Machine builders keep asking us for a motor they can bolt down and hang a belt on. We make motion components, so let's offer that: a five-phase stepper motor, 60 mm frame, 0.72 degrees a step, delivered with an XL timing pulley on its shaft. Plan on 30,000 a year at a factory cost under 24 euros. We have our own presses, moulding, machining and winding, and the usual suppliers for castings, forgings, extrusions, sintered parts, rubber, springs, bearings, boards and plating.

Their plate is 6 mm thick, with a 36 mm hole and four M4 screws on a 50 mm square. The motor goes in from behind with its pulley already on. A quarter-inch belt runs with its middle 18 mm from the mounting face. There is 55 mm behind that face and 27 mm in front. The cable outlet may stand 12 mm outside the 60 mm square on one side, and the earth connection 6 mm on another. Keep it under 0.7 kg without cable. We need 0.42 N m holding torque and speeds up to 1,000 rpm. At the belt that must give at least 30 N at standstill and 1.1 m/s at top speed. The shaft must take 75 N sideways, 20 mm from the mounting face, and 15 N of thrust.

The customers' driver runs from 140 V and gives 1.4 A a phase, up to 2.8 A in a lead. Its outputs expect the phases joined in a ring. The loom ends in a six-way connector at 2.5 mm pitch: 1 blue, 2 red, 3 orange, 4 green, 5 black, 6 empty. Earth is a separate wire with an M4 ring lug, and it must stay on when the plug is pulled. Use is indoors, dry, up to 40 °C, IP30, with insulation distances to IEC 60664-1. A 30 N tug on the cable must not reach any joint.

# The design

**1. The belt sets the pulley, and the pulley drives direct**

At 0.42 N m, a 30 N pull allows a pitch radius of 14 mm, or 17 XL teeth at most. A speed of 1.1 m/s at 1,000 rpm needs 66 mm of belt a turn, so 13 teeth at least. I take 15: 76.2 mm a turn, 1.27 m/s and 0.42 / 0.01213 = 35 N. A smaller motor with a 3:1 gearhead would have to run at 3,000 rpm, and gear play would blur a 0.72° step. The pulley sits straight on the shaft.

**2. Fifty pole pairs without a hundred magnets**

Five phases at 0.72° need 50 pole pairs. Magnets round a 34.86 mm rotor would be 1.1 mm wide, a hundred of them. Instead, one axially magnetised neodymium ring, 30 x 11 x 2 mm, lies between two toothed iron cores that stand half a tooth apart. Both cores use the same sheet, with one core turned over. A tab in the bore, a quarter pitch off a tooth, sets the angle in the shaft's keyway.

**3. Copper against rotor inside 60 mm**

The stator has ten poles with four teeth each. From pole to pole the teeth move on by three fifths of a pitch, which spreads the five phases evenly. Each pole carries 40 turns of 0.4 mm wire, up to seven in a row. Seven need 3.1 mm, and the insulation takes 2.2 mm of the 5.4 mm slot. A 38 mm bore with the same yoke would leave room for three turns a row, so the bore stays at 35 mm.

With an estimated 30 µWb a pole, a phase gives 50 x 80 x 30 µWb = 0.12 N m/A. Four phases at 1.4 A add to 3.08 times one phase, about 0.5 N m before saturation. The stack is 21 mm tall. Lengthening stator and rotor by the 6.5 mm that the room still allows would add roughly 110 g and break the mass limit.

**4. Keeping a 0.07 mm air gap open**

Centring the brackets on the stack's outside would put the error of the punched outline into the gap. Instead, ten ribs on each bearing boss end in a turned spigot, 34.97 mm (+0.025/0), which enters the honed bore by 1 mm. Spigot and bearing seat are turned in one chucking. Play in the bore is 0.04 mm at most, so the gap stays at about 0.05 mm or more, before any play in the bearings and their seats. With H7 seats that play would take about 0.02 mm more; the seats have no tolerance in the model yet and need one.

**5. 75 N on an overhung shaft**

- The bearings are 608s, centred 35 mm apart, and the load acts 25.5 mm beyond the front one.
- The front bearing carries 75 x 60.5 / 35 = 130 N, the rear one 55 N. Against a usual rating of 3.3 kN, life at 1,000 rpm is over 100,000 hours, also with the thrust added.
- The 7.7 mm grinding neck sees 1.78 N m, or 40 MPa. Tripled for its sharp corners that is 120 MPa, half of the 240 MPa or so that 303 endures in rotating bending.
- Even if the shaft were 8 mm all along, it would bow only 0.004 mm between the bearings.
- It is stainless 303, because a magnetic shaft would short the ring magnet.

A 25 N wave washer behind the rear bearing outweighs the 15 N thrust. A harder push closes 0.25 mm and lands the shim on solid metal, while the cores still have 0.75 mm to the boss.

**6. 140 V beside bare iron**

I work to 1.6 mm, through air and over surfaces, between live parts and iron or brackets: the creepage in IEC 60664-1 for 160 V, pollution degree 2. Slot paper would leave the ends of the slots to hand work. Instead, the rear insulator has moulded liners, 0.85 mm thick, that run right through the stack and lap 1.3 mm into the front insulator. The way out through that joint is 0.85 + 1.3 = 2.15 mm.

The M4 earth terminal sits on the rear bracket, so pulling the plug cannot break it. A toothed washer cuts through the paint. One of the loom's live leads is green, so an unmarked screw would leave the earth to be guessed. The earth sign is therefore cast 0.4 mm deep into the rear face, beside the terminal.

**7. Twenty wire ends and one cable**

Joining twenty coil ends by hand would cost too much. The winder wraps them on twenty pins, and one ring-shaped FR4 board joins them into five phases and a ring. Its five lead pads face the cable notch.

A conical rubber bush grips the jacket as the two hood screws pull down, so a tug should stop at the hood. The bought plug is rated at 3 A a pin.

Between jacket and plug the leads run 10 mm. A sleeve with a 3.5 mm neck would leave 6.5 mm of them bare, the live green one among them, so the sleeve runs right up to the plug.

**8. A pulley that passes the plate**

The flanges are 32 mm, so they pass the 36 mm hole. The hub faces the motor. Its two M4 set screws lie 8.4 mm from the mounting face, clear of the 6 mm plate, and each bears on its own flat.

A one-piece pulley would need every groove cut between its flanges. Sawing toothed bar and adding two stamped flanges is the cheaper way.

**How the pieces are made**

- Laminations: 0.5 mm M400-50A from progressive dies, locked by half-sheared pegs. The last sheet has pierced holes in their place, which parts one pack from the next. The stator bore is honed and the rotor ground.
- Brackets: die-cast A380, drafted 1.2° outside and 2° inside. Only seats, spigots, faces, pilot and holes are machined. Machining both from solid would eat far into the 24 euros.
- Insulators: moulded PA6-GF30. Hood: PBT-GF30 V0, shaped to mould without slides. Bush: moulded NBR.
- Shaft: turned, knurled, milled, then ground between centres.
- Pulley: 6061-T6 toothed bar, sawn, turned, reamed and tapped. Flanges: stamped 5052-H32.
- Bought: bearings, magnet, washers, shims, screws, pins, plug, wire, cable, sleeve.

**Order of assembly**

1. Stack the stator and hone it. Fit both insulators and the pins, and wind the coils.
2. Solder the leads into the board. Lay it over the pins, stake four studs over it, solder, and test the insulation.
3. Press the rear core onto the shaft, bond the unmagnetised magnet to it, and press and bond the front core on top. Grind, wash, and press on the bearings.
4. Put seat ring, wave washer and a shim chosen to the gauged stack into the rear bracket. Add the stator, with its leads in the open notch.
5. Lower the rotor between centres, add the front bracket, and tighten the four M3 x 35 screws evenly. Magnetise the closed motor.
6. Fit earth screw, bush and hood. Slide the sleeve on, fit the plug and shrink the sleeve up to it. Fit the pulley.

Pulley, hood and plug can be changed in service. The motor itself should stay closed, since a magnetised rotor clings to the bore and collects chips.

**Check against the brief**

- 60 mm frame, 0.72° a step, M4 screws on 50 mm, 36 mm hole, belt at 18 mm: met. The pilot is 35.98 mm.
- Room: met. 48.5 of 55 mm behind the face, 24 of 27 mm in front, hood 10.8 of 12 mm outside the square, earth about 5 of 6 mm with its lug.
- Pulley through the hole: met, 32 mm.
- Mass: met by estimate, 0.62 of 0.7 kg.
- Holding torque 0.42 N m: to be tested, since it rests on the flux estimate. Belt pull follows it: 35 N at 0.42 N m.
- Belt speed: met by ratio, 1.27 m/s. Running at 1,000 rpm is to be tested, because torque falls with speed.
- 75 N radial and 15 N thrust: met, at 130 N on the front bearing, 120 MPa in the neck and 25 N preload.
- Driver, ring and plug order: met. At 2.8 A on 3 A pins, the plug has little in hand; its maker must confirm the rating for five loaded ways at 40 °C.
- Insulation distances: met, 1.6 mm or more. Separate earth: met.
- 40 °C: to be tested. Holding takes 4 x 1.4² x 0.74 = 5.8 W with cold copper and about 7.1 W once it is hot, which warms a bare box of 0.019 m² by about 37 K at 10 W/m²K. That makes 77 °C. The wire is class B, good for 130 °C, but plain neodymium stands only 80 °C, so the magnet must be ordered in a 120 °C grade.
- IP30 and the 30 N tug: to be tested. The gap round the shaft is 0.5 mm in front. In the rear face a 9 mm hole is closed only by the shaft's end, with about 1 mm round it; IP3X has to stop a 2.5 mm rod. The bush has more volume than the room round the cable, about 470 against 380 mm³, so the jacket must give before the hood seats. The bush has to be made smaller before the tug is tried.
- Cost: not costed. Quotes and our own cycle times must still show the 24 euros and the 30,000 a year. Toothed bar, castings, shared lamination dies and the single board serve it.

A trade-off I accept: the air gap depends on three ground, honed or turned fits. Two hazards stay open. With the power off, only the magnet's detent torque holds the belt. A load that hangs on it can drop on someone, so our data sheet demands a brake on such a machine that closes when the power goes. We have yet to ask the machine builders who hangs loads on it. The green lead is a live phase, as the loom demands, so the earth terminal must not be confused with it. The sleeve covers the lead and the earth sign marks the terminal, but whoever changes the plug cuts the sleeve and meets the green lead again, so we must also ask whether pin 4 may take another colour.

design.py (build123d, millimetres) builds the pieces and their assembly, and ends with product, the parts list, where each made piece names the folder of its shop programs. Its other words: bodies: what moves as one, the first standing still; joins: how the copies of a body hold; joints: a tree, each at 0 in the pose drawn; flexible: thin and springy; cables: drawn only; order: each copy with the way it comes from, and how far; show: about six seconds of the product at work; set: formed after fitting; in_place: wound, tied or threaded where it sits; yearly: how many are made in a year; spec: the ratings, loads, sizes and flows of such a product; drives: what moves each axis; tools: tool points with their payload; tolerances: datums, sizes and fits that matter, by piece. Part 1 of 2:

FILE: design.py
"""Five-phase hybrid stepper motor, 60 mm frame, 0.72 degrees a step, with an XL timing pulley."""
import functools
import math

from build123d import *


# Frame
FLANGE = 60
FLANGE_T = 7
FLANGE_R = 4
MOUNT_PITCH = 50
MOUNT_D = 4.5
PILOT_D = 36
PILOT_PLAY = 0.02
PILOT_H = 1.5
RELIEF_W = 2.5  # shallow groove round the pilot, so that the face seats flat
RELIEF_DEEP = 0.3
REAR_H = 16.5
FRONT_H = 11  # the seam between front bracket and stack
SCOOP_R = 6  # room for a mounting screw's head in each corner
EDGE_R = 2
REAR_EDGE_R = 0.5
DRAFT_OUT = 1.2
BODY = FLANGE - 2 * FRONT_H * math.tan(math.radians(DRAFT_OUT))  # across the stack
TIE_X, TIE_Y = 26.3, 15.5
TIE_D = 3
TIE_L = 35
TIE_HOLE = 3.4
TIE_SINK_D = 6
TIE_SINK = 2.7
TIE_TAP_DEEP = 7
TIE_DRILL_DEEP = 9
TAP_DRILL_M3, DRILL_POINT = 2.5, 118
CHAMFER = 0.3

# Inside of both brackets, measured from the face that bears on the stack
STOCK = 0.5  # left on the castings where they are turned
DRAFT_IN = 2
ROOM_R = 27.6
ROOM_ARM_W, ROOM_ARM_L = 32.6, 55  # the room runs on into the two arms that have no tie screws
ROOM_CORNER_R = 2
ROOM_FILLET = 1
FRONT_ROOM = 7.5
REAR_ROOM = 13.5
BOSS_D = 27.5
RIB_L, RIB_W, RIB_ROOT_R = 17.9, 3, 1.6  # one rib faces each pole; their turned tips are the spigot
SPIGOT_H = 1
SPIGOT_PLAY = 0.03
SPIGOT_BAND = 0.025  # IT7, all of it above the size as drawn
SPIGOT_RELIEF = 0.3
MOUTH_D, MOUTH_L = 23, 1  # leads the bearing into its seat, which guides it through the whole boss
RING_CLEAR_D = 17  # the seat's floor bears on the outer ring only
RING_CLEAR = 0.5
SHAFT_HOLE = 9
CORED_SEAT_D, CORED_SEAT_CHAMFER = 20.4, 0.8
CORED_MOUNT_D = 3.5
NOTCH_W = 7  # the leads' way through the rear bracket's wall
NOTCH_DEEP, NOTCH_R = 11.5, 2

# Stator: ten poles of four teeth
# Stack and cores are built to height within half a sheet: the die gauges the strip and parts each pack there. The counts are those of nominal strip
SHEET = 0.5
STATOR_SHEETS = 42
STACK_H = STATOR_SHEETS * SHEET
BORE = 35
POLES = 10
PHASES = 5
POLE_TEETH = 4
ROTOR_TEETH = 50
TOOTH_PITCH = 360 / ROTOR_TEETH
STEP_ANGLE = TOOTH_PITCH / POLES  # one full step
POLE_PITCH = 360 / POLES
GROOVE_W = 1.25
GROOVE_DEEP = 0.8
GROOVE_FLOOR = 0.8  # the teeth are tapered
GROOVE_RUN_OUT = 0.4
POLE_W = 4
SHOE_BACK = 19.4
SHOE_FLAT, SHOE_TIP = 3, 19  # beyond its flat the shoe's back falls away behind the insulator's lip
SLOT_BACK = 24.8
SLOT_R = 0.3
PEG_D = 1.5  # half-sheared pegs lock each lamination to the next
PEG_H = 0.25
PEG_TIGHT = 0.02

# Insulators: all that is live keeps 1.6 or more from the iron and the brackets, through air and over plastic (IEC 60664-1, 160 V)
LINER = 0.85
LINER_PLAY = 0.05
LINER_DRAFT = 0.5
LINER_MOUTH = 1.7  # for the winding needle
LIP_LAND = 0.5  # the lips end square, past the coil's last layer
LAP = 1.3  # the rear insulator's liners run unbroken through the stack, and this far into rebates in the front one
LAP_GAP = 0.3  # for the stack's tolerance
LAP_PLAY = 0.04
LAP_DRAFT = 7  # leads the liners in
LINER_L = STACK_H + LAP
PLATE_T = 1  # over the rear end of each pole
CAP_T = LAP + LAP_GAP + 0.8  # over its front end
PLATE_R = 0.4
LIP_H, CAP_H = 4.2, 5.6
LIP_FRONT = 18.8
WALL_BACK, WALL_CHAMFER = 25.7, 1.5
POST_AT = 25.55
POST_W = 1  # a rib in each corner leads the melt
PILLAR_T, PILLAR_W, PILLAR_TOP = 1.5, 3.2, 5.5  # the board lies on one in each corner
STUD_D = 1.3
STUD_HEAD_D, STUD_HEAD_H = 2.4, 0.6  # staked hot over the board
STUD_CORNERS = (1, 4, 6, 8)  # uneven, so that the board goes on one way only

# Terminal pins: two behind each pole, for its coil's start and finish
TERMINAL_W, TERMINAL_L = 0.5, 6  # square
TERMINAL_SEAT_D = 0.65  # only the pin's corners bite, so the wall is not stretched
TERMINAL_DEEP = 2.6
TERMINAL_AT, TERMINAL_TURN = 24.9, 4

# Coils: enamelled wire in six layers, all wound alike; the turns are drawn as one bundle
WIRE_D = 0.4
WIRE_PITCH = 0.44
TURNS = 40
LAYERS = 6
ROW = 7  # turns side by side
WRAPS = 2  # round each terminal pin
COIL_OHMS = 0.37
PHASE_AMPS = 1.4
SUPPLY_VOLTS = 140
COIL_BACK = 23.7
COIL_HALF_W = 3.1
COIL_T = LAYERS * WIRE_D
COIL_BEND_R = 0.5

# Connection board
BOARD_D = 52.4
BOARD_HOLE = 39
BOARD_T = 1
BOARD_NOTCH_D = 1.5
TERMINAL_HOLE = 0.9
LEAD_HOLE = 1
LEAD_PAD_AT = 20.9
LEAD_ANGLES = {"black": -16, "orange": -8, "red": 0, "green": 8, "blue": 16}  # side by side, facing the notch
LEAD_D = 1.3  # 22 AWG

# Protective earth: an M4 terminal on the outside of the rear bracket, for a ring lug between its two washers
EARTH_X, EARTH_Z = 12.5, 5.5
EARTH_SCREW_D, EARTH_SCREW_L = 4, 8
EARTH_TAP_DEEP = 8
LOCK_D, LOCK_HOLE, LOCK_T, LOCK_TEETH = 8, 4.3, 0.5, 11  # DIN 6798 A
EARTH_WASHER_D, EARTH_WASHER_T = 9, 0.8  # ISO 7089
SIGN_D, SIGN_LINE, SIGN_DEEP, SIGN_DRAFT = 8, 0.6, 0.4, 10  # the earth sign, IEC 60417-5019, cast into the rear face beside the terminal
SIGN_AT = 23.5
SIGN_STROKES = [(0.3, -2.7, -0.2), (2.2, -0.4, 0.2), (1.4, 0.8, 1.4), (0.6, 2, 2.6)]  # half the width, from, to; the stem points to the terminal

# Rotor
AIR_GAP = 0.07
ROTOR_D = BORE - 2 * AIR_GAP
ROTOR_SHEETS = 15  # in each of two cores
ROTOR_HOLE = 10.5
ROTOR_LEAD_IN = 0.3  # on the outer sheet of each core
KEY_W, KEY_AT, KEY_R = 2, 4.6, 0.3  # a tab in the bore clocks each core in the shaft's keyway
KEY_PLAY = 0.02
KEY_TO_TOOTH = TOOTH_PITCH / 4  # so that a core which is turned over stands half a tooth from the other
ROTOR_PEGS = 4
ROTOR_PEG_AT = 10
MAGNET_D, MAGNET_HOLE, MAGNET_T = 30, 11, 2
CORE_H = ROTOR_SHEETS * SHEET
ROTOR_H = 2 * CORE_H + MAGNET_T
BEARING_BORE, BEARING_D, BEARING_W = 8, 22, 7  # 608 ZZ
INNER_RING_D, SHIELD_D = 12.5, 19.2
SHIELD_STEP_D, SHIELD_STEP, SHIELD_GAP = 11.6, 0.8, 0.03  # the shields run in a step at each end of the inner ring
WASHER_D, WASHER_HOLE, WASHER_T, WASHER_H = 18.6, 15.3, 0.25, 1
SHIM_D, SHIM_HOLE, SHIM_T = 21, 15, 0.5  # DIN 988, between washer and outer ring; chosen from 0.2 to 0.9 to the gauged stack, in steps of 0.1
SEAT_RING_D, SEAT_RING_HOLE, SEAT_RING_T = 18, 12, 0.5  # DIN 988; keeps the wave washer from wearing into the aluminium
WASHER_POCKET_D = 19
END_PLAY = 0.25  # a push on the shaft then lands the shim on the pocket's rim; the cores run 1 clear of each boss
WASHER_POCKET = SEAT_RING_T + WASHER_H - END_PLAY
FRONT_SEAT = 9  # depth of the seat's floor
REAR_SEAT = 12.75

# Shaft: 8 h7 with a flat for each set screw, standing 24 out of the mounting face
SHAFT_OUT = 24
SHAFT_D = 7.99
JOURNAL_D = 8.005  # k5 in the bearings
COLLAR_D = 11.5
KNURL_D = ROTOR_HOLE + 0.06  # over the crests, which are ground to it
KEYWAY_AT, KEYWAY_RUN_OUT = 4.4, 1.5
LAND_D = 10.3  # a 608 wants a shoulder of 10 at least
NECK_D, NECK_W = 7.7, 1.1  # grinding reliefs
CENTRE_D = 2  # centre holes for the grinder
LEAD_IN = 0.5
FLAT_L = 20
FLAT_AT = 3.5

# Pulley: XL to ISO 5294, for a quarter-inch belt
PULLEY_TEETH = 15
BELT_PITCH = 5.08
PULLEY_D = PULLEY_TEETH * BELT_PITCH / math.pi - 0.508
BELT_GROOVE_DEEP, BELT_GROOVE_FLOOR, BELT_FLANK = 1.65, 1.32, 25
BELT_ROOT_R, BELT_TIP_R = 0.4, 0.6
PULLEY_BORE = 8
HUB_D = 17
HUB_L = 9
TEETH_W = 8
CHEEK_D = 32
CHEEK_T = 1.2
CHEEK_FLAT_D = 25
CHEEK_FLARE = 10
CHEEK_SEAT_D = 19
STAKE_D, STAKE_H = 19.8, 0.6  # rims that are rolled over the flanges
SET_SCREW_D, SET_SCREW_L = 4, 5
SET_SCREW_AT = 4.6
SET_SCREW_TURNS = (0, 90)  # the second screw
PULLEY_GAP = 3.8  # from the mounting face to the hub
ROTOR_ANGLE = -38

# Cable hood and bush
HOOD_W, HOOD_H, HOOD_OUT = 28.5, 16, 11
HOOD_Z = 9.5
HOOD_TAPER = 6
HOOD_R = 1.5
HOOD_EDGE_R = 0.6
HOOD_WALL = 1.6
HOOD_SCREW_AT = 10.2
HOOD_SCREW_L = 12
HOOD_TAP_DEEP = 7
HOOD_NOTCH_W = 6.4
HOOD_SEAT = 7.5
HOOD_DRAFT = 1
HOOD_INSIDE_R = 0.3
SOCKET_D = 11.2
SOCKET_TAPER = 5
TONGUE_W, TONGUE_T, TONGUE_L = 6.6, 1.1, 2  # keys the hood into the notch
POCKET_L, POCKET_W, POCKET_DEEP = 6.6, 2.3, 9
POCKET_X, POCKET_Y = 5.1, 8.8
BUSH_L = 9
BUSH_SQUEEZE = 0.3  # on the radius
GRIP_RIBS, GRIP_RIB_R, GRIP_RIB_H = (3.5, 6.5), 0.8, 0.3  # they bite into the jacket
CABLE_D = 7.5
CABLE_HOLE = 7.8
SLEEVE_D, SLEEVE_NECK_D, SLEEVE_NECK_L = 8.1, 7, 10  # shrunk over the jacket's end and over the leads, right up to the plug

# Plug: two rows of three at 2.5 mm pitch
PLUG_W, PLUG_H, PLUG_L = 11, 9.6, 17
SHROUD_L, SHROUD_WALL = 10, 0.9
PLUG_STEP = 0.7
PLUG_PITCH = 2.5
WINDOW_L, WINDOW_H, WINDOW_AT, WINDOW_UP = 6.5, 2.8, 5, 0.8
CONTACT_D, CONTACT_BARREL_D, CONTACT_BARREL_L, CONTACT_SET_BACK = 0.9, 1.7, 5, 1.5
PLUG_AT = (23.3, -46.6, PLUG_H / 2)
PLUG_TURN = -37

# Heights above the rear face
STACK_Z = REAR_H
FRONT_Z = STACK_Z + STACK_H
FACE_Z = FRONT_Z + FRONT_H
MIDDLE_Z = STACK_Z + STACK_H / 2
ROTOR_Z = MIDDLE_Z - ROTOR_H / 2
SEAT_RING_Z = STACK_Z - REAR_SEAT - WASHER_POCKET
WASHER_Z = SEAT_RING_Z + SEAT_RING_T
SHIM_Z = WASHER_Z + WASHER_H
REAR_BEARING_Z = SHIM_Z + SHIM_T
FRONT_BEARING_Z = FRONT_Z + FRONT_SEAT - BEARING_W
BOARD_Z = STACK_Z - PILLAR_TOP - BOARD_T
TERMINAL_Z = STACK_Z - LIP_H + TERMINAL_DEEP
PULLEY_Z = FACE_Z + PULLEY_GAP

# Places along the shaft, from its rear end
SHAFT_Z = SEAT_RING_Z
SHAFT_L = FACE_Z + SHAFT_OUT - SHAFT_Z
COLLAR_FROM = REAR_BEARING_Z + BEARING_W - SHAFT_Z
KNURL_FROM = ROTOR_Z - SHAFT_Z
KNURL_TO = KNURL_FROM + ROTOR_H
JOURNAL_FROM = FRONT_BEARING_Z - SHAFT_Z
JOURNAL_TO = JOURNAL_FROM + BEARING_W + RING_CLEAR

ON_BASE = (Align.CENTER, Align.CENTER, Align.MIN)
UNDER_TOP = (Align.CENTER, Align.CENTER, Align.MAX)


def slope(angle):
    return math.tan(math.radians(angle))


def polar(radius, angle):
    return radius * math.cos(math.radians(angle)), radius * math.sin(math.radians(angle))


def turned(point, angle):
    x, y = polar(point[0], angle)
    u, v = polar(point[1], angle + 90)
    return x + u, y + v


def four(x, y):
    return [(x, y), (-x, y), (-x, -y), (x, -y)]


def rounded(corners):
    """A flat face from corners (x, y) or (x, y, radius)."""
    points, radii = [c[:2] for c in corners], [c[2] if len(c) > 2 else 0 for c in corners]
    with BuildSketch() as face:
        with BuildLine():
            if any(radii):
                FilletPolyline(points, radius=radii, close=True)
            else:
                Polyline(points, close=True)
        make_face()
    return face.sketch


def section(corners):
    """Half a section (radius, z) for a revolve about Z."""
    with BuildSketch(Plane.XZ) as face:
        with BuildLine():
            Polyline(corners, close=True)
        make_face()
    return face.sketch


def drafted(sketch, z0, z1, angle, true_at):
    """The sketch drawn out from z0 to z1. It has its own size at true_at, and narrows upward by the angle."""
    with BuildPart() as solid:
        extrude(Pos(0, 0, z0) * sketch, amount=z1 - z0, dir=(0, 0, 1))
        sides = [f for f in solid.faces() if abs(f.normal_at().Z) < 0.5]
        draft(sides, Plane.XY.offset(true_at), angle)
    return solid.part


MOUNT_HOLES = four(MOUNT_PITCH / 2, MOUNT_PITCH / 2)
TIE_HOLES = four(TIE_X, TIE_Y)
POLE_ANGLES = [k * POLE_PITCH for k in range(POLES)]
STATOR_PEGS = four(TIE_Y, TIE_X)
ROTOR_PEG_PLACES = [polar(ROTOR_PEG_AT, k * 360 / ROTOR_PEGS) for k in range(ROTOR_PEGS)]
STUD_ANGLES = [(k + 0.5) * POLE_PITCH for k in STUD_CORNERS]
STUDS = [polar(POST_AT, a) for a in STUD_ANGLES]
COIL_STARTS, COIL_ENDS = ([polar(TERMINAL_AT, a + turn) for a in POLE_ANGLES] for turn in (-TERMINAL_TURN, TERMINAL_TURN))
TERMINALS = COIL_STARTS + COIL_ENDS
LEAD_PADS = {colour: polar(LEAD_PAD_AT, angle) for colour, angle in LEAD_ANGLES.items()}
ARM = MOUNT_PITCH / 2 - SCOOP_R
BODY_CORNERS = [(*turned((x, y), a), r) for a in (0, 90, 180, 270) for x, y, r in ((BODY / 2, ARM, EDGE_R), (ARM, ARM, SCOOP_R), (ARM, BODY / 2, EDGE_R))]

# Hood and earth terminal sit on the rear bracket's drafted walls; in the bracket's own frame z runs down from the stack
HOOD_X = BODY / 2 - (REAR_H - HOOD_Z) * slope(DRAFT_OUT)
HOOD_WALL_PLANE = Location((HOOD_X, 0, REAR_H - HOOD_Z), (0, 90 - DRAFT_OUT, 0))
HOOD_SCREWS = [(0, -HOOD_SCREW_AT), (0, HOOD_SCREW_AT)]
EARTH_Y = BODY / 2 - (REAR_H - EARTH_Z) * slope(DRAFT_OUT)
EARTH_WALL_PLANE = Location((EARTH_X, -EARTH_Y, REAR_H - EARTH_Z), (90 - DRAFT_OUT, 0, 0))


# ---------------------------------------------------------------- brackets

def bracket_room(depth, earth_corner=False):
    """The room for the coil ends, round the bearing boss and its ten ribs. The earth screw's corner stays solid."""
    with BuildSketch() as wall:
        Rectangle(ROOM_ARM_W, ROOM_ARM_L)
        if earth_corner:
            Rectangle(ROOM_ARM_W, ROOM_ARM_L, align=(Align.MIN, Align.MAX), mode=Mode.SUBTRACT)
        Circle(ROOM_R)
        fillet(wall.vertices().filter_by(lambda v: abs(abs(v.X) - ROOM_ARM_W / 2) < 0.01), ROOM_CORNER_R)
        Rectangle(FLANGE, ROOM_ARM_L, mode=Mode.INTERSECT)
    with BuildSketch() as boss:
        Circle(BOSS_D / 2)
        with PolarLocations(0, POLES):
            Rectangle(RIB_L, RIB_W, align=(Align.MIN, Align.CENTER))
        fillet(boss.vertices().filter_by(lambda v: math.hypot(v.X, v.Y) < BOSS_D / 2 + 0.01), RIB_ROOT_R)
    boss_top = -SPIGOT_H - STOCK
    ribbed_boss = drafted(boss.sketch, boss_top, depth + 1, -DRAFT_IN, boss_top)
    with BuildPart() as room:
        add(drafted(wall.sketch, boss_top - 1, depth, DRAFT_IN, 0))
        add(ribbed_boss, mode=Mode.SUBTRACT)
        fillet(room.faces().sort_by(Axis.Z)[-1].edges(), ROOM_FILLET)
    return room.part, ribbed_boss


def cored_seat(seat):
    """The bearing's bore as cast."""
    floor, top = seat - STOCK, -SPIGOT_H - STOCK
    r, hole, through = CORED_SEAT_D / 2, SHAFT_HOLE / 2 - STOCK, BEARING_W
    return section([(0, top), (r + (floor - top) * slope(DRAFT_IN), top), (r, floor - CORED_SEAT_CHAMFER), (r - CORED_SEAT_CHAMFER, floor),
                    (hole, floor), (hole - through * slope(DRAFT_IN), floor + through), (0, floor + through)])


def seat_profile(seat, recess_d, recess):
    """The turned bore, from the spigot's end to the shaft hole, with a recess in the seat's floor."""
    return [(MOUTH_D / 2, -SPIGOT_H), (BEARING_D / 2, MOUTH_L - SPIGOT_H), (BEARING_D / 2, seat), (recess_d / 2, seat), (recess_d / 2, seat + recess),
            (SHAFT_HOLE / 2, seat + recess), (SHAFT_HOLE / 2, REAR_H)]


def stack_side_cut(seat, recess_d, recess):
    """What one chucking takes off: the face, the spigot that centres the bracket in the stator's bore, and the bearing seat."""
    spigot = (BORE - SPIGOT_PLAY) / 2
    outside, between = -SPIGOT_H - 2 * STOCK, (RIB_L + ROOM_R) / 2
    return section([(0, outside), (FLANGE, outside), (FLANGE, 0), (between, 0), (between, SPIGOT_RELIEF), (spigot, SPIGOT_RELIEF), (spigot, CHAMFER - SPIGOT_H),
                    (spigot - CHAMFER, -SPIGOT_H), *seat_profile(seat, recess_d, recess), (0, REAR_H)])


@functools.cache
def front_casting():
    room, ribbed_boss = bracket_room(FRONT_ROOM)
    top, under = FRONT_H + STOCK, FRONT_H - FLANGE_T
    with BuildSketch() as square:
        RectangleRounded(FLANGE, FLANGE, FLANGE_R)
    with BuildPart() as casting:
        add(drafted(rounded(BODY_CORNERS), -STOCK, under, -DRAFT_OUT, 0))
        add(drafted(square.sketch, under, top, -DRAFT_OUT, FRONT_H))
        with Locations((0, 0, top)):
            Cone(PILOT_D / 2 + STOCK, PILOT_D / 2 + STOCK - PILOT_H * slope(2 * DRAFT_IN), PILOT_H, align=ON_BASE)
        add(ribbed_boss)
        add(room, mode=Mode.SUBTRACT)
        revolve(cored_seat(FRONT_SEAT), Axis.Z, mode=Mode.SUBTRACT)
        with Locations([(x, y, under) for x, y in MOUNT_HOLES]):
            Cone(CORED_MOUNT_D / 2 + FLANGE_T * slope(1.5 * DRAFT_IN), CORED_MOUNT_D / 2, top - under, align=ON_BASE, mode=Mode.SUBTRACT)
    return casting.part


def make_front_bracket():
    pilot = (PILOT_D - PILOT_PLAY) / 2
    nose = FRONT_H + PILOT_H
    with BuildPart() as bracket:
        add(front_casting())
        revolve(stack_side_cut(FRONT_SEAT, RING_CLEAR_D, RING_CLEAR), Axis.Z, mode=Mode.SUBTRACT)
        revolve(section([(0, nose), (pilot - CHAMFER, nose), (pilot, nose - CHAMFER), (pilot, FRONT_H), (FLANGE, FRONT_H), (FLANGE, nose + 2), (0, nose + 2)]),
                Axis.Z, mode=Mode.SUBTRACT)
        chamfer(bracket.faces().filter_by_position(Axis.Z, FRONT_H - 0.01, FRONT_H + 0.01).filter_by(Plane.XY)[0].outer_wire().edges(), CHAMFER)
        with BuildSketch(Plane.XY.offset(FRONT_H)):
            Circle(pilot + RELIEF_W)
            Circle(pilot, mode=Mode.SUBTRACT)
        extrude(amount=-RELIEF_DEEP, mode=Mode.SUBTRACT)
        with Locations([(x, y, FRONT_H) for x, y in MOUNT_HOLES]):
            CounterSinkHole(MOUNT_D / 2, MOUNT_D / 2 + CHAMFER, counter_sink_angle=90)
        with Locations([(x, y, FRONT_H) for x, y in TIE_HOLES]):
            CounterBoreHole(TIE_HOLE / 2, TIE_SINK_D / 2, TIE_SINK)
    return bracket.part


@functools.cache
def rear_skin():
    with BuildPart() as skin:
        add(drafted(rounded(BODY_CORNERS), -STOCK, REAR_H, DRAFT_OUT, 0))
        fillet(skin.faces().sort_by(Axis.Z)[-1].edges(), REAR_EDGE_R)
    return skin.part


def earth_sign():
    """What the die leaves open in the rear face: the sign's strokes and the ring round them."""
    floor, top = REAR_H - SIGN_DEEP, REAR_H + SIGN_DEEP
    outer, inner, flare = SIGN_D / 2, SIGN_D / 2 - SIGN_LINE, (top - floor) * slope(SIGN_DRAFT)
    with BuildPart() as sign:
        revolve(section([(inner, floor), (outer, floor), (outer + flare, top), (inner - flare, top)]), Axis.Z)
        for half, start, end in SIGN_STROKES:
            add(drafted(rounded([(half, end), (-half, end), (-half, start), (half, start)]), floor, top, -SIGN_DRAFT, floor))
    return sign.part


@functools.cache
def rear_casting():
    room, ribbed_boss = bracket_room(REAR_ROOM, earth_corner=True)
    half = NOTCH_W / 2
    foot = half - NOTCH_DEEP * slope(DRAFT_IN)
    notch = Plane.YZ.offset(BODY / 2) * rounded([(-half - slope(DRAFT_IN), -1), (half + slope(DRAFT_IN), -1), (foot, NOTCH_DEEP, NOTCH_R), (-foot, NOTCH_DEEP, NOTCH_R)])
    with BuildPart() as casting:
        add(rear_skin())
        add(ribbed_boss)
        add(room, mode=Mode.SUBTRACT)
        revolve(cored_seat(REAR_SEAT), Axis.Z, mode=Mode.SUBTRACT)
        with Locations((0, 0, REAR_SEAT - STOCK)):
            Cone(WASHER_POCKET_D / 2 - STOCK, WASHER_POCKET_D / 2 - STOCK - CHAMFER, WASHER_POCKET, align=ON_BASE, mode=Mode.SUBTRACT)
        extrude(notch, amount=NOTCH_W, both=True, mode=Mode.SUBTRACT)
        with Locations((EARTH_X, -SIGN_AT, 0)):
            add(earth_sign(), mode=Mode.SUBTRACT)
    return casting.part


def make_rear_bracket():
    drill, tap = TAP_DRILL_M3 / 2, TIE_D / 2
    with BuildPart() as blind_hole:
        revolve(section([(0, 0), (tap + CHAMFER, 0), (tap, CHAMFER), (tap, TIE_TAP_DEEP), (drill, TIE_TAP_DEEP), (drill, TIE_DRILL_DEEP),
                         (0, TIE_DRILL_DEEP + drill * slope(90 - DRILL_POINT / 2))]), Axis.Z)
    with BuildPart() as bracket:
        add(rear_casting())
        revolve(stack_side_cut(REAR_SEAT, WASHER_POCKET_D, WASHER_POCKET), Axis.Z, mode=Mode.SUBTRACT)
        with Locations(TIE_HOLES):
            add(blind_hole.part, mode=Mode.SUBTRACT)
        with Locations(HOOD_WALL_PLANE), Locations(HOOD_SCREWS):
            Hole(tap, HOOD_TAP_DEEP)
        with Locations(EARTH_WALL_PLANE):
            Hole(EARTH_SCREW_D / 2, EARTH_TAP_DEEP)
    return bracket.part


# ---------------------------------------------------------------- stator

def tooth_shift(pole):
    """Opposite poles are alike. From pole to pole the teeth stand three fifths of a pitch further on,
    so that the five phases share the pitch evenly and each pole's flux returns through its neighbours."""
    return ((3 * pole + 1) % PHASES - PHASES // 2) * 2 * STEP_ANGLE


SHOE_HALF = POLE_TEETH * TOOTH_PITCH / 2 - math.degrees(GROOVE_W / BORE)


def slot_corners(pole):
    """The winding slot after that pole, with its mouth running on into the bore."""
    here, there = pole * POLE_PITCH, (pole + 1) * POLE_PITCH
    tip, next_tip = tooth_shift(pole) + SHOE_HALF, tooth_shift(pole + 1) - SHOE_HALF
    side = [(SHOE_BACK, SHOE_FLAT), (SHOE_BACK, POLE_W / 2), (SLOT_BACK, POLE_W / 2)]
    return [(*corner, SLOT_R) for corner in (
        polar(BORE / 2 - 1, here + tip), polar(SHOE_TIP, here + tip), *[turned(p, here) for p in side],
        turned((SLOT_BACK, SLOT_BACK * slope(POLE_PITCH / 2)), here),
        *[turned((x, -y), there) for x, y in side[::-1]], polar(SHOE_TIP, there + next_tip), polar(BORE / 2 - 1, there + next_tip))]


def groove_corners(tips, way, angle):
    """The gap between two teeth whose tips lie at that radius; it runs outward (1) or inward (-1)."""
    floor_at, open_at, floor = tips + way * GROOVE_DEEP, tips - way * GROOVE_RUN_OUT, GROOVE_FLOOR / 2
    mouth = floor + (GROOVE_W - GROOVE_FLOOR) / 2 * (1 + GROOVE_RUN_OUT / GROOVE_DEEP)
    return [turned(p, angle) for p in ((open_at, -mouth), (floor_at, -floor), (floor_at, floor), (open_at, mouth))]


STATOR_GROOVES = [groove_corners(BORE / 2, 1, k * POLE_PITCH + tooth_shift(k) + (i - POLE_TEETH / 2) * TOOTH_PITCH) for k in range(POLES) for i in range(1, POLE_TEETH)]


@functools.cache
def stator_outline():
    with BuildSketch() as outline:
        add(rounded(BODY_CORNERS))
        Circle(BORE / 2, mode=Mode.SUBTRACT)
        add([rounded(slot_corners(k)) for k in range(POLES)], mode=Mode.SUBTRACT)
        add([rounded(corners) for corners in STATOR_GROOVES], mode=Mode.SUBTRACT)
        with Locations(TIE_HOLES):
            Circle(TIE_HOLE / 2, mode=Mode.SUBTRACT)
    return outline.sketch


def make_stator_lamination():
    with BuildPart() as lamination:
        extrude(stator_outline(), amount=SHEET, dir=(0, 0, 1))
        with Locations(STATOR_PEGS):
            Cylinder((PEG_D + PEG_TIGHT) / 2, SHEET + PEG_H, align=ON_BASE)
            Cylinder(PEG_D / 2, PEG_H, align=ON_BASE, mode=Mode.SUBTRACT)
    return lamination.part


def make_stator_end_lamination():
    """The last of the stack: its pegs are punched right through, so that the face stays flat."""
    with BuildPart() as lamination:
        extrude(stator_outline(), amount=SHEET, dir=(0, 0, 1))
        with Locations(STATOR_PEGS):
            Hole(PEG_D / 2)
    return lamination.part


def both_sides(half):
    """A slot's outline from the corners beside one pole, mirrored about the slot's middle."""
    return half + [(*turned((c[0], -c[1]), POLE_PITCH), *c[2:]) for c in half[::-1]]


def slot_outline(inset):
    """The slot's shape, that far inside the iron."""
    front, side, back, spread = SHOE_BACK + inset, POLE_W / 2 + inset, SLOT_BACK - inset, slope(POLE_PITCH / 2)
    return rounded(both_sides([(front, front * spread - 0.5), (front, side + SLOT_R), (front + SLOT_R, side), (back - SLOT_R, side), (back, side + SLOT_R),
                               (back, back * spread - SLOT_R)]))


@functools.cache
def winding_room(inset):
    """The room for the wire in one slot, that far inside the iron at the stack's face, through a whole insulator."""
    front, side, back = SHOE_BACK + inset, POLE_W / 2 + inset, SLOT_BACK - inset
    mouth = lambda x: (x, x * slope(POLE_PITCH / 2) - LINER_MOUTH / 2 / math.cos(math.radians(POLE_PITCH / 2)))
    post = [(back, back * slope(POLE_PITCH / 2) - POST_W), turned((POST_AT - POST_W, -POST_W / 2), POLE_PITCH / 2)]
    tip = mouth(front - LIP_LAND)
    room = rounded(both_sides([mouth(BORE / 2), tip, (front, tip[1]), (front, side), (back, side), *post]))
    return drafted(room, -LINER_L, CAP_H + 1, -LINER_DRAFT, 0)


REAR_INSET = LINER_PLAY + LINER
FRONT_INSET = REAR_INSET + LINER_L * slope(LINER_DRAFT)


def end_ring(inset, plate, high, liners=False):
    """What the coils' ends are wound on: a plate over each pole, between a lip and the outer wall. z = 0 lies on the stack."""
    front, back = SHOE_BACK + inset, SLOT_BACK - inset
    with BuildSketch() as wall:
        RegularPolygon(WALL_BACK, POLES, major_radius=False, rotation=POLE_PITCH / 2)
        chamfer(wall.vertices(), WALL_CHAMFER)
    with BuildSketch() as lips:
        RegularPolygon(LIP_FRONT, POLES, major_radius=False, rotation=POLE_PITCH / 2)
    with BuildSketch() as channel:
        with Locations(((front + back) / 2, 0)):
            Rectangle(back - front, POLE_W + 3)
    with BuildPart() as ring:
        add(drafted(wall.sketch, 0, high, LINER_DRAFT, 0))
        add(drafted(lips.sketch, 0, high, -LINER_DRAFT, 0), mode=Mode.SUBTRACT)
        with PolarLocations(0, POLES):
            if liners:
                add(drafted(slot_outline(LINER_PLAY), -LINER_L, 0, -LINER_DRAFT, 0))
            add(winding_room(inset), mode=Mode.SUBTRACT)
            add(drafted(channel.sketch, plate, high + 1, -LINER_DRAFT, 0), mode=Mode.SUBTRACT)
        # The wire is wound over these edges
        plate_edges = ring.edges().filter_by_position(Axis.Z, plate - 0.01, plate + 0.01)
        fillet(plate_edges.filter_by(lambda e: abs(math.hypot(e.center().X, e.center().Y) - (front + back) / 2) < 1), PLATE_R)
    return ring.part


def rebate():
    """The room for one liner's end in the front insulator."""
    return drafted(slot_outline(FRONT_INSET - LINER - LAP_PLAY), 0, LAP + LAP_GAP, LAP_DRAFT, LAP)


def make_insulator():
    """The front one: it laps over the ends of the liners."""
    with BuildPart() as insulator:
        add(end_ring(FRONT_INSET, CAP_T, CAP_H))
        with PolarLocations(0, POLES):
            add(rebate(), mode=Mode.SUBTRACT)
    return insulator.part


def terminal_ring(stud_h):
    """The rear insulator, with studs of that height: it lines the slots, and carries the pins and the board."""
    with BuildSketch() as pillar:
        with Locations((POST_AT, 0)):
            RectangleRounded(PILLAR_T, PILLAR_W, CHAMFER)
    with BuildPart() as insulator:
        add(end_ring(REAR_INSET, PLATE_T, LIP_H, liners=True))
        with PolarLocations(0, POLES, start_angle=POLE_PITCH / 2):
            add(drafted(pillar.sketch, LIP_H, PILLAR_TOP, LINER_DRAFT, LIP_H))
        with Locations([(x, y, LIP_H) for x, y in TERMINALS]):
            Hole(TERMINAL_SEAT_D / 2, TERMINAL_DEEP)
        with Locations([(x, -y, PILLAR_TOP) for x, y in STUDS]):
            Cylinder(STUD_D / 2, stud_h, align=ON_BASE)
    return insulator.part


def make_terminal_insulator():
    with BuildPart() as insulator:
        add(terminal_ring(BOARD_T))
        with Locations([(x, -y, PILLAR_TOP + BOARD_T) for x, y in STUDS]):
            Cylinder(STUD_HEAD_D / 2, STUD_HEAD_H, align=ON_BASE)
    return insulator.part


def make_coil():
    """The winding of the pole on +x, as one bundle that shows its outer turns; each end is wrapped round its terminal pin."""
    front, crest = COIL_BACK - ROW * WIRE_PITCH, COIL_HALF_W + COIL_T
    valley = crest - WIRE_D / 4
    wall_top, tail_at = -STACK_H / 2 - LIP_H, COIL_BACK - WIRE_PITCH / 2
    with BuildPart() as coil:
        with BuildSketch(Plane.YZ.offset(front), mode=Mode.PRIVATE) as pole:
            with Locations((0, (CAP_T - PLATE_T) / 2)):
                RectangleRounded(2 * COIL_HALF_W, STACK_H + PLATE_T + CAP_T, COIL_BEND_R)
        with BuildSketch():
            with BuildLine():
                Polyline((COIL_BACK, COIL_HALF_W), (front, COIL_HALF_W), *[(front + i * WIRE_PITCH / 2, crest if i % 2 else valley) for i in range(2 * ROW + 1)], close=True)
            make_face()
        sweep(path=pole.sketch.wire())
        for x, y in (COIL_STARTS[0], COIL_ENDS[0]):
            with BuildLine(mode=Mode.PRIVATE) as tail:
                FilletPolyline((tail_at, y, wall_top + COIL_T), (tail_at, y, wall_top - WIRE_PITCH), (x, y, wall_top - WIRE_PITCH), radius=WIRE_D)
            with BuildSketch(Plane(tail.line @ 0, z_dir=(0, 0, -1))):
                Circle(WIRE_D / 2)
            sweep(path=tail.wire())
            with Locations((x, y, wall_top)):
                Cylinder(TERMINAL_W / math.sqrt(2) + WIRE_D, WRAPS * WIRE_PITCH, align=UNDER_TOP)
                Box(TERMINAL_W, TERMINAL_W, WRAPS * WIRE_PITCH, align=UNDER_TOP, mode=Mode.SUBTRACT)
    return coil.part


def make_connection_board():
    with BuildPart() as board:
        with BuildSketch():
            Circle(BOARD_D / 2)
            Circle(BOARD_HOLE / 2, mode=Mode.SUBTRACT)
            with Locations([Location((*polar(POST_AT + BOARD_NOTCH_D, a), 0), (0, 0, a)) for a in STUD_ANGLES]):
                SlotCenterToCenter(2 * BOARD_NOTCH_D, BOARD_NOTCH_D, mode=Mode.SUBTRACT)
        extrude(amount=BOARD_T)
        with Locations(TERMINALS):
            Hole(TERMINAL_HOLE / 2)
        with Locations(list(LEAD_PADS.values())):
            Hole(LEAD_HOLE / 2)
    return board.part


# ---------------------------------------------------------------- rotor

ROTOR_GROOVES = [groove_corners(ROTOR_D / 2, -1, (k + 0.5) * TOOTH_PITCH + KEY_TO_TOOTH) for k in range(ROTOR_TEETH)]


@functools.cache
def rotor_outline():
    with BuildSketch() as outline:
        Circle(ROTOR_D / 2)
        add([rounded(corners) for corners in ROTOR_GROOVES], mode=Mode.SUBTRACT)
        Circle(ROTOR_HOLE / 2, mode=Mode.SUBTRACT)
        with Locations((KEY_AT, 0)):
            RectangleRounded(KEY_W, KEY_W - KEY_PLAY, KEY_R, align=(Align.MIN, Align.CENTER))
    return outline.sketch


def make_rotor_lamination():
    with BuildPart() as lamination:
        extrude(rotor_outline(), amount=SHEET, dir=(0, 0, 1))
        with Locations(ROTOR_PEG_PLACES):
            Cylinder((PEG_D + PEG_TIGHT) / 2, SHEET + PEG_H, align=ON_BASE)
            Cylinder(PEG_D / 2, PEG_H, align=ON_BASE, mode=Mode.SUBTRACT)
    return lamination.part


ROTOR_CHAMFER = [(ROTOR_D / 2, SHEET - ROTOR_LEAD_IN), (ROTOR_D / 2 - ROTOR_LEAD_IN, SHEET)]


def make_rotor_end_lamination():
    """The last of each core: its pegs are punched right through, and its chamfer leads the rotor into the bore."""
    with BuildPart() as lamination:
        extrude(rotor_outline(), amount=SHEET, dir=(0, 0, 1))
        with Locations(ROTOR_PEG_PLACES):
            Hole(PEG_D / 2)
        revolve(section([*ROTOR_CHAMFER, (ROTOR_D, SHEET), (ROTOR_D, SHEET - ROTOR_LEAD_IN)]), Axis.Z, mode=Mode.SUBTRACT)
    return lamination.part


KEYWAY_FROM = KNURL_FROM - KEYWAY_RUN_OUT
KEYWAY_FLARE_FROM = JOURNAL_FROM - 3 * LEAD_IN  # the keyway's mouth widens by LEAD_IN a side


def make_shaft():
    journal, neck, collar, knurl, land, out = (d / 2 for d in (JOURNAL_D, NECK_D, COLLAR_D, KNURL_D, LAND_D, SHAFT_D))
    centre, centre_deep = CENTRE_D / 2, CENTRE_D / 2 / slope(30)
    with BuildPart() as shaft:
        revolve(section([
            (0, centre_deep), (centre, 0), (journal - LEAD_IN, 0), (journal, LEAD_IN), (journal, COLLAR_FROM - NECK_W), (neck, COLLAR_FROM - NECK_W), (neck, COLLAR_FROM),
            (collar - CHAMFER, COLLAR_FROM), (collar, COLLAR_FROM + CHAMFER), (collar, KNURL_FROM), (land, KNURL_FROM),
            (land, KNURL_FROM + NECK_W), (knurl, KNURL_FROM + NECK_W), (knurl, KNURL_TO),
            (land, KNURL_TO + LEAD_IN), (land, JOURNAL_FROM - CHAMFER), (land - CHAMFER, JOURNAL_FROM), (neck, JOURNAL_FROM), (neck, JOURNAL_FROM + NECK_W),
            (journal, JOURNAL_FROM + NECK_W), (journal, JOURNAL_TO), (out, JOURNAL_TO), (out, SHAFT_L - LEAD_IN), (out - LEAD_IN, SHAFT_L),
            (centre, SHAFT_L), (0, SHAFT_L - centre_deep)]), Axis.Z)
        with Locations([Location((*polar(FLAT_AT, turn), SHAFT_L), (0, 0, turn)) for turn in SET_SCREW_TURNS]):
            Box(SHAFT_D, SHAFT_D, FLAT_L, align=(Align.MIN, Align.CENTER, Align.MAX), mode=Mode.SUBTRACT)
        with BuildSketch(Plane.YZ.offset(KEYWAY_AT)):
            with Locations((0, (KEYWAY_FROM + JOURNAL_TO) / 2)):
                SlotOverall(JOURNAL_TO - KEYWAY_FROM, KEY_W, rotation=90)
            Polygon((-KEY_W / 2, KEYWAY_FLARE_FROM), (KEY_W / 2, KEYWAY_FLARE_FROM), (KEY_W / 2 + LEAD_IN, JOURNAL_FROM), (-KEY_W / 2 - LEAD_IN, JOURNAL_FROM), align=None)
        extrude(amount=COLLAR_D / 2, mode=Mode.SUBTRACT)
    return shaft.part


# ---------------------------------------------------------------- pulley

@functools.cache
def toothed_bar():
    """The section of the bar that the pulley is cut from; a tooth stands on +x."""
    floor, half = PULLEY_D / 2 - BELT_GROOVE_DEEP, BELT_GROOVE_FLOOR / 2
    wide = half + (BELT_GROOVE_DEEP + 0.2) * slope(BELT_FLANK)
    groove = rounded([(floor, -half, BELT_ROOT_R), (PULLEY_D / 2 + 0.2, -wide), (PULLEY_D / 2 + 0.2, wide), (floor, half, BELT_ROOT_R)])
    with BuildSketch() as bar:
        Circle(PULLEY_D / 2)
        with PolarLocations(0, PULLEY_TEETH, start_angle=180 / PULLEY_TEETH):
            add(groove, mode=Mode.SUBTRACT)
        fillet(bar.vertices().filter_by(lambda v: math.hypot(v.X, v.Y) > PULLEY_D / 2 - 0.01 and abs(v.Y) > 0.01), BELT_TIP_R)
    return bar.sketch


def pulley_body(seat_d, rim_d, rim_h):
    """The pulley with rims of that size: as turned, or as rolled over its flanges."""
    bore, hub, seat, rim = PULLEY_BORE / 2, HUB_D / 2, seat_d / 2, rim_d / 2
    teeth_from = HUB_L + CHEEK_T
    top = teeth_from + TEETH_W + CHEEK_T
    half = [(bore + CHAMFER, 0), (hub - CHAMFER, 0), (hub, CHAMFER), (hub, HUB_L - rim_h), (rim, HUB_L - rim_h), (rim, HUB_L), (seat, HUB_L),
            (seat, top), (rim, top), (rim, top + rim_h), (hub, top + rim_h), (hub, top), (bore + CHAMFER, top), (bore, top - CHAMFER), (bore, CHAMFER)]
    with BuildPart() as pulley:
        extrude(Pos(0, 0, teeth_from) * toothed_bar(), amount=TEETH_W, dir=(0, 0, 1))
        Hole(seat - 1)
        revolve(section(list(dict.fromkeys(half))), Axis.Z)
        with Locations([Location((0, 0, SET_SCREW_AT), (0, 0, turn)) for turn in SET_SCREW_TURNS]):
            Cylinder(SET_SCREW_D / 2, HUB_D, rotation=(0, 90, 0), align=ON_BASE, mode=Mode.SUBTRACT)
    return pulley.part


def make_pulley():
    return pulley_body(CHEEK_SEAT_D, STAKE_D, STAKE_H)


def cheek_lines(inner, outer):
    """The belt's side of the flange and its far side, from one radius to another."""
    knee = CHEEK_FLAT_D / 2
    far_knee = knee - CHEEK_T * slope(CHEEK_FLARE / 2)
    return ([(inner, 0), (knee, 0), (outer, (outer - knee) * slope(CHEEK_FLARE))],
            [(inner, CHEEK_T), (far_knee, CHEEK_T), (outer, CHEEK_T + (outer - far_knee) * slope(CHEEK_FLARE))])


def make_pulley_flange():
    belt_side, far_side = cheek_lines(CHEEK_SEAT_D / 2, CHEEK_D / 2)
    with BuildPart() as flange:
        revolve(section(belt_side + far_side[::-1]), Axis.Z)
    return flange.part


# ---------------------------------------------------------------- cable outlet

def make_cable_hood():
    """z = 0 lies on the bracket's wall, and +x points to the motor's rear face."""
    socket_deep = HOOD_OUT - HOOD_WALL
    with BuildSketch() as base:
        RectangleRounded(HOOD_H, HOOD_W, HOOD_R)
    with BuildSketch() as notch:
        SlotCenterToCenter(2 * HOOD_SCREW_AT, HOOD_NOTCH_W, rotation=90)
    with BuildSketch() as pocket:
        RectangleRounded(POCKET_W, POCKET_L, 0.8)
    with BuildSketch() as tongue:
        with Locations((HOOD_Z - REAR_H + 0.1 + TONGUE_T / 2, 0)):
            RectangleRounded(TONGUE_T, TONGUE_W, 0.4)
    with BuildPart() as notch_core:
        add(drafted(notch.sketch, HOOD_SEAT, HOOD_OUT + 1, -HOOD_DRAFT, HOOD_SEAT))
        fillet(notch_core.faces().sort_by(Axis.Z)[0].edges(), HOOD_INSIDE_R)
    with BuildPart() as pocket_core:
        add(drafted(pocket.sketch, 0, POCKET_DEEP, 3 * HOOD_DRAFT, 0))
        fillet(pocket_core.faces().sort_by(Axis.Z)[-1].edges(), HOOD_INSIDE_R)
    with BuildPart() as hood:
        add(drafted(base.sketch, 0, HOOD_OUT, HOOD_TAPER, 0))
        fillet(hood.faces().sort_by(Axis.Z)[-1].edges(), HOOD_EDGE_R)
        with Locations([(x, 2 * y) for x, y in HOOD_SCREWS]):
            add(notch_core.part, mode=Mode.SUBTRACT)
        revolve(section([(0, 0), (SOCKET_D / 2, 0), (SOCKET_D / 2 - socket_deep * slope(SOCKET_TAPER), socket_deep), (CABLE_HOLE / 2, socket_deep),
                         (CABLE_HOLE / 2 + CHAMFER, HOOD_OUT), (0, HOOD_OUT)]), Axis.Z, mode=Mode.SUBTRACT)
        with Locations(HOOD_SCREWS):
            Cone(TIE_HOLE / 2 + HOOD_SEAT * slope(HOOD_DRAFT), TIE_HOLE / 2, HOOD_SEAT, align=ON_BASE, mode=Mode.SUBTRACT)
        with Locations(four(POCKET_X, POCKET_Y)):
            add(pocket_core.part, mode=Mode.SUBTRACT)
        add(drafted(tongue.sketch, -TONGUE_L, 0, -2 * HOOD_DRAFT, 0))
    return hood.part


def make_cable_bush():
    """Drawn free: the hood's taper closes it onto the cable's jacket."""
    foot = SOCKET_D / 2 + BUSH_SQUEEZE
    with BuildPart() as bush:
        Cone(foot, foot - BUSH_L * slope(SOCKET_TAPER), BUSH_L, align=ON_BASE)
        Hole(CABLE_D / 2)
        with Locations([(0, 0, z) for z in GRIP_RIBS]):
            Torus(CABLE_D / 2 - GRIP_RIB_H + GRIP_RIB_R, GRIP_RIB_R)
    return bush.part


# ---------------------------------------------------------------- bought parts

def make_ring_magnet():
    with BuildPart() as magnet:
        Cylinder(MAGNET_D / 2, MAGNET_T, align=ON_BASE)
        Hole(MAGNET_HOLE / 2)
    return magnet.part


def make_bearing_inner_ring():
    with BuildPart() as ring:
        Cylinder(SHIELD_STEP_D / 2, BEARING_W, align=ON_BASE)
        with Locations((0, 0, BEARING_W / 2)):
            Cylinder(INNER_RING_D / 2, BEARING_W - 2 * SHIELD_STEP)
        Hole(BEARING_BORE / 2)
        chamfer(ring.edges().filter_by(GeomType.CIRCLE).group_by(SortBy.RADIUS)[0], CHAMFER)
    return ring.part


def make_bearing_outer_ring():
    """With its balls, cage and both shields as one solid"""
    with BuildPart() as ring:
        Cylinder(BEARING_D / 2, BEARING_W, align=ON_BASE)
        chamfer(ring.edges().filter_by(GeomType.CIRCLE), CHAMFER)
        with Locations((0, 0, 0), (0, 0, BEARING_W)):
            Cylinder(SHIELD_D / 2, 2 * CHAMFER, mode=Mode.SUBTRACT)
        with Locations((0, 0, BEARING_W / 2)):
            Cylinder(SHIELD_STEP_D / 2 + SHIELD_GAP, BEARING_W, mode=Mode.SUBTRACT)
            Cylinder(INNER_RING_D / 2 + SHIELD_GAP, BEARING_W - 2 * (SHIELD_STEP - SHIELD_GAP), mode=Mode.SUBTRACT)
    return ring.part


def make_wave_washer():
    """At its working height; free, it stands 1.9 high."""
    wave = (WASHER_H - WASHER_T) / 2
    rim = lambda d: Edge.make_spline([(*polar(d / 2, a), wave + wave * math.cos(math.radians(3 * a))) for a in range(0, 360, 10)], periodic=True)
    with BuildPart() as washer:
        extrude(Face.make_surface_from_curves(rim(WASHER_HOLE), rim(WASHER_D)), amount=WASHER_T, dir=(0, 0, 1))
    return washer.part


def make_shim_ring():
    with BuildPart() as shim:
        Cylinder(SHIM_D / 2, SHIM_T, align=ON_BASE)
        Hole(SHIM_HOLE / 2)
    return shim.part


def make_seat_ring():
    with BuildPart() as ring:
        Cylinder(SEAT_RING_D / 2, SEAT_RING_T, align=ON_BASE)
        Hole(SEAT_RING_HOLE / 2)
    return ring.part


def make_terminal_pin():
    """It hangs from z = 0; the point finds the board's hole."""
    with BuildPart() as pin:
        Box(TERMINAL_W, TERMINAL_W, TERMINAL_L, align=UNDER_TOP)
        chamfer(pin.edges().filter_by(Plane.XY), TERMINAL_W / 3)
    return pin.part


PAN_HEADS = {3: (5.6, 2.4, 0.35), 4: (8, 3.1, 0.48)}  # ISO 7045: the head across and high, and the tip's chamfer


def pan_head_screw(d, length):
    (head_d, head_h, tip), r = PAN_HEADS[d], d / 2
    with BuildPart() as screw:
        Cylinder(head_d / 2, head_h, align=ON_BASE)
        fillet(screw.edges().sort_by(Axis.Z)[-1], 0.55 * head_h)
        revolve(section([(0, 0), (r, 0), (r, tip - length), (r - tip, -length), (0, -length)]), Axis.Z)
        with BuildSketch(Plane.XZ) as wing:
            Polygon((-r / 3, head_h / 3), (r / 3, head_h / 3), (r, head_h), (-r, head_h), align=None)
        slot = extrude(wing.sketch, amount=d / 10, both=True, mode=Mode.SUBTRACT)
        add(slot, rotation=(0, 0, 90), mode=Mode.SUBTRACT)
    return screw.part


def make_tie_screw():
    return pan_head_screw(TIE_D, TIE_L)


def make_hood_screw():
    return pan_head_screw(TIE_D, HOOD_SCREW_L)


def make_earth_screw():
    return pan_head_screw(EARTH_SCREW_D, EARTH_SCREW_L)


def make_earth_lock_washer():
    """Its teeth, which cut through the paint, are drawn pressed flat"""
    with BuildPart() as washer:
        with BuildSketch():
            Circle(LOCK_D / 2)
            Circle(LOCK_HOLE / 2, mode=Mode.SUBTRACT)
            with PolarLocations(LOCK_D / 2, LOCK_TEETH):
                Rectangle(4 * LOCK_T, LOCK_T, mode=Mode.SUBTRACT)
        extrude(amount=LOCK_T)
    return washer.part


def make_earth_washer():
    with BuildPart() as washer:
        Cylinder(EARTH_WASHER_D / 2, EARTH_WASHER_T, align=ON_BASE)
        Hole(LOCK_HOLE / 2)
    return washer.part


def make_set_screw():
    """ISO 4026 M4."""
    with BuildPart() as screw:
        Cylinder(SET_SCREW_D / 2, SET_SCREW_L, align=UNDER_TOP)
        chamfer(screw.edges().filter_by(GeomType.CIRCLE), 0.45)
        with BuildSketch():
            RegularPolygon(1, 6, major_radius=False)
        extrude(amount=-1.5, mode=Mode.SUBTRACT)
    return screw.part


PLUG_WAYS = [(column * PLUG_PITCH, row * PLUG_PITCH / 2) for row in (1, -1) for column in (-1, 0, 1)]
PIN_WAYS = PLUG_WAYS[:PHASES]  # the sixth way stays empty
PIN_COLOURS = ("blue", "red", "orange", "green", "black")  # pins 1 to 5 follow the ring, as the driver's outputs do


def make_plug_housing():
    """The mouth lies at z = 0, and the leads enter from -z."""
    with BuildPart() as housing:
        with BuildSketch():
            RectangleRounded(PLUG_W, PLUG_H, 0.4)
        extrude(amount=-SHROUD_L - SHROUD_WALL)
        with BuildSketch():
            RectangleRounded(PLUG_W - 2 * PLUG_STEP, PLUG_H - 2 * PLUG_STEP, 0.4)
        extrude(amount=-PLUG_L)
        Box(PLUG_W - 2 * SHROUD_WALL, PLUG_H - 2 * SHROUD_WALL, SHROUD_L, align=UNDER_TOP, mode=Mode.SUBTRACT)
        with Locations((0, WINDOW_UP, -WINDOW_AT)):  # the mating half latches in these windows, and is keyed by them
            Box(PLUG_W, WINDOW_H, WINDOW_L, mode=Mode.SUBTRACT)
        with Locations(PLUG_WAYS):
            Hole(CONTACT_BARREL_D / 2)
    return housing.part


def make_pin_contact():
    with BuildPart() as contact:
        with Locations((0, 0, -CONTACT_SET_BACK)):
            Cylinder(CONTACT_D / 2, SHROUD_L - CONTACT_SET_BACK, align=UNDER_TOP)
        chamfer(contact.edges().sort_by(Axis.Z)[-1], 0.25)
        with Locations((0, 0, -SHROUD_L)):
            Cylinder(CONTACT_BARREL_D / 2, CONTACT_BARREL_L, align=UNDER_TOP)
    return contact.part

# ---------------------------------------------------------------- assembly

FLIP = Rot(180, 0, 0)
ROTOR_PLACE = Rot(0, 0, ROTOR_ANGLE)
HOOD_PLACE = Location((HOOD_X, 0, HOOD_Z), (0, 90 + DRAFT_OUT, 0))
PULLEY_PLACE = Pos(0, 0, PULLEY_Z) * ROTOR_PLACE
EARTH_PLACE = Pos(0, 0, STACK_Z) * FLIP * EARTH_WALL_PLANE
PLUG_PLACE = Pos(PLUG_AT) * Rot(0, 0, PLUG_TURN) * Rot(90, 0, 0)
# Both cores have their tabs in the keyway, and their end sheets away from the magnet
REAR_CORE = [Pos(0, 0, ROTOR_Z + (i + 1) * SHEET) * ROTOR_PLACE * FLIP for i in range(ROTOR_SHEETS)]
FRONT_CORE = [Pos(0, 0, ROTOR_Z + CORE_H + MAGNET_T + i * SHEET) * ROTOR_PLACE for i in range(ROTOR_SHEETS)]
# Each set screw bears on a flat
SET_SCREW_PLACES = [PULLEY_PLACE * Rot(0, 0, turn) * Location((FLAT_AT + SET_SCREW_L, 0, SET_SCREW_AT), (0, 90, 0)) for turn in SET_SCREW_TURNS]

if __name__ == "__main__":
    stator_lamination, rotor_lamination = make_stator_lamination(), make_rotor_lamination()
    rotor_end_lamination, terminal_pin, coil, pulley_flange = make_rotor_end_lamination(), make_terminal_pin(), make_coil(), make_pulley_flange()
    inner_ring, outer_ring = make_bearing_inner_ring(), make_bearing_outer_ring()
    tie_screw, hood_screw, set_screw, pin_contact = make_tie_screw(), make_hood_screw(), make_set_screw(), make_pin_contact()
    assembly = Compound(children=[
        Pos(0, 0, STACK_Z) * FLIP * make_rear_bracket(),  # Rear bracket-1
        *[Pos(0, 0, STACK_Z + i * SHEET) * stator_lamination for i in range(STATOR_SHEETS - 1)],  # Stator lamination
        Pos(0, 0, FRONT_Z - SHEET) * make_stator_end_lamination(),  # Stator end lamination-1
        Pos(0, 0, STACK_Z) * FLIP * make_terminal_insulator(),  # Terminal insulator-1
        Pos(0, 0, FRONT_Z) * make_insulator(),  # Insulator-1
        *[Location((x, y, TERMINAL_Z), (0, 0, angle)) * terminal_pin for (x, y), angle in zip(TERMINALS, 2 * POLE_ANGLES)],  # Terminal pin
        *[Location((0, 0, MIDDLE_Z), (0, 0, angle)) * coil for angle in POLE_ANGLES],  # Coil
        Pos(0, 0, BOARD_Z) * make_connection_board(),  # Connection board-1
        Pos(0, 0, FRONT_Z) * make_front_bracket(),  # Front bracket-1
        *[Pos(x, y, FACE_Z - TIE_SINK) * tie_screw for x, y in TIE_HOLES],  # Tie screw
        EARTH_PLACE * make_earth_lock_washer(),  # Earth lock washer-1
        EARTH_PLACE * Pos(0, 0, LOCK_T) * make_earth_washer(),  # Earth washer-1
        EARTH_PLACE * Pos(0, 0, LOCK_T + EARTH_WASHER_T) * make_earth_screw(),  # Earth screw-1
        Pos(0, 0, SEAT_RING_Z) * make_seat_ring(),  # Seat ring-1
        Pos(0, 0, WASHER_Z) * make_wave_washer(),  # Wave washer-1
        Pos(0, 0, SHIM_Z) * make_shim_ring(),  # Shim ring-1
        *[Pos(0, 0, z) * outer_ring for z in (REAR_BEARING_Z, FRONT_BEARING_Z)],  # Bearing outer ring
        *[Pos(0, 0, z) * inner_ring for z in (REAR_BEARING_Z, FRONT_BEARING_Z)],  # Bearing inner ring
        Pos(0, 0, SHAFT_Z) * ROTOR_PLACE * make_shaft(),  # Shaft-1
        *[place * rotor_lamination for place in REAR_CORE[1:] + FRONT_CORE[:-1]],  # Rotor lamination
        *[place * rotor_end_lamination for place in (REAR_CORE[0], FRONT_CORE[-1])],  # Rotor end lamination
        Pos(0, 0, ROTOR_Z + CORE_H) * make_ring_magnet(),  # Ring magnet-1
        PULLEY_PLACE * make_pulley(),  # Pulley-1
        PULLEY_PLACE * Pos(0, 0, HUB_L + CHEEK_T) * FLIP * pulley_flange,  # Pulley flange-1
        PULLEY_PLACE * Pos(0, 0, HUB_L + CHEEK_T + TEETH_W) * pulley_flange,  # Pulley flange-2
        *[place * set_screw for place in SET_SCREW_PLACES],  # Set screw
        HOOD_PLACE * make_cable_bush(),  # Cable bush-1
        HOOD_PLACE * make_cable_hood(),  # Cable hood-1
        *[HOOD_PLACE * Pos(x, y, HOOD_SEAT) * hood_screw for x, y in HOOD_SCREWS],  # Hood screw
        PLUG_PLACE * make_plug_housing(),  # Plug housing-1
        *[PLUG_PLACE * Pos(x, y, 0) * pin_contact for x, y in PIN_WAYS],  # Pin contact
    ])


# ---------------------------------------------------------------- wiring

def spot(place, x, y, z):
    return list((place * Pos(x, y, z)).position)


def heading(place, x, y, z):
    return list((place * Pos(x, y, z)).position - place.position)


HOOD_OUTWARD = heading(HOOD_PLACE, 0, 0, 1)
EARTH_OUTWARD = heading(EARTH_PLACE, 0, 0, 1)
JACKET_START = 1.5  # inside the bush
LEAD_BEND_R = 3 * LEAD_D
JACKET_END = tuple(spot(PLUG_PLACE, 0, 0, -PLUG_L - SLEEVE_NECK_L))  # in line with the plug, so that the sleeve runs straight up to it
JACKET_END_WAY = tuple(heading(PLUG_PLACE, 0, 0, 1))
ARCHES = [(54.5, 1, 11.5), (64, 2, 17.5), (70, 2.5, 27), (71.5, 3, 39), (68, 6.5, 56.5), (60.5, 15, 67.5), (50, 25, 70.5), (39, 33, 65), (31.5, 36.5, 53),
          (25.5, 34.5, 26.5), (21.5, 43, 12), (17.5, 59, 7), (17, 75, 13.5), (20, 83, 28.5), (25, 79, 45), (33.5, 60.5, 62), (47.5, 44, 70.5), (60, 28, 64.5),
          (65.5, 16, 51.5), (63.5, 4, 35.5), (58.5, -3, 21), (49.2, -12.6, 9.1)]
CORE_PLACES = {"black": (1.4, -1.5), "orange": (0.2, -0.75), "red": (1.4, 0), "green": (0.2, 0.75), "blue": (1.4, 1.5)}  # in the jacket
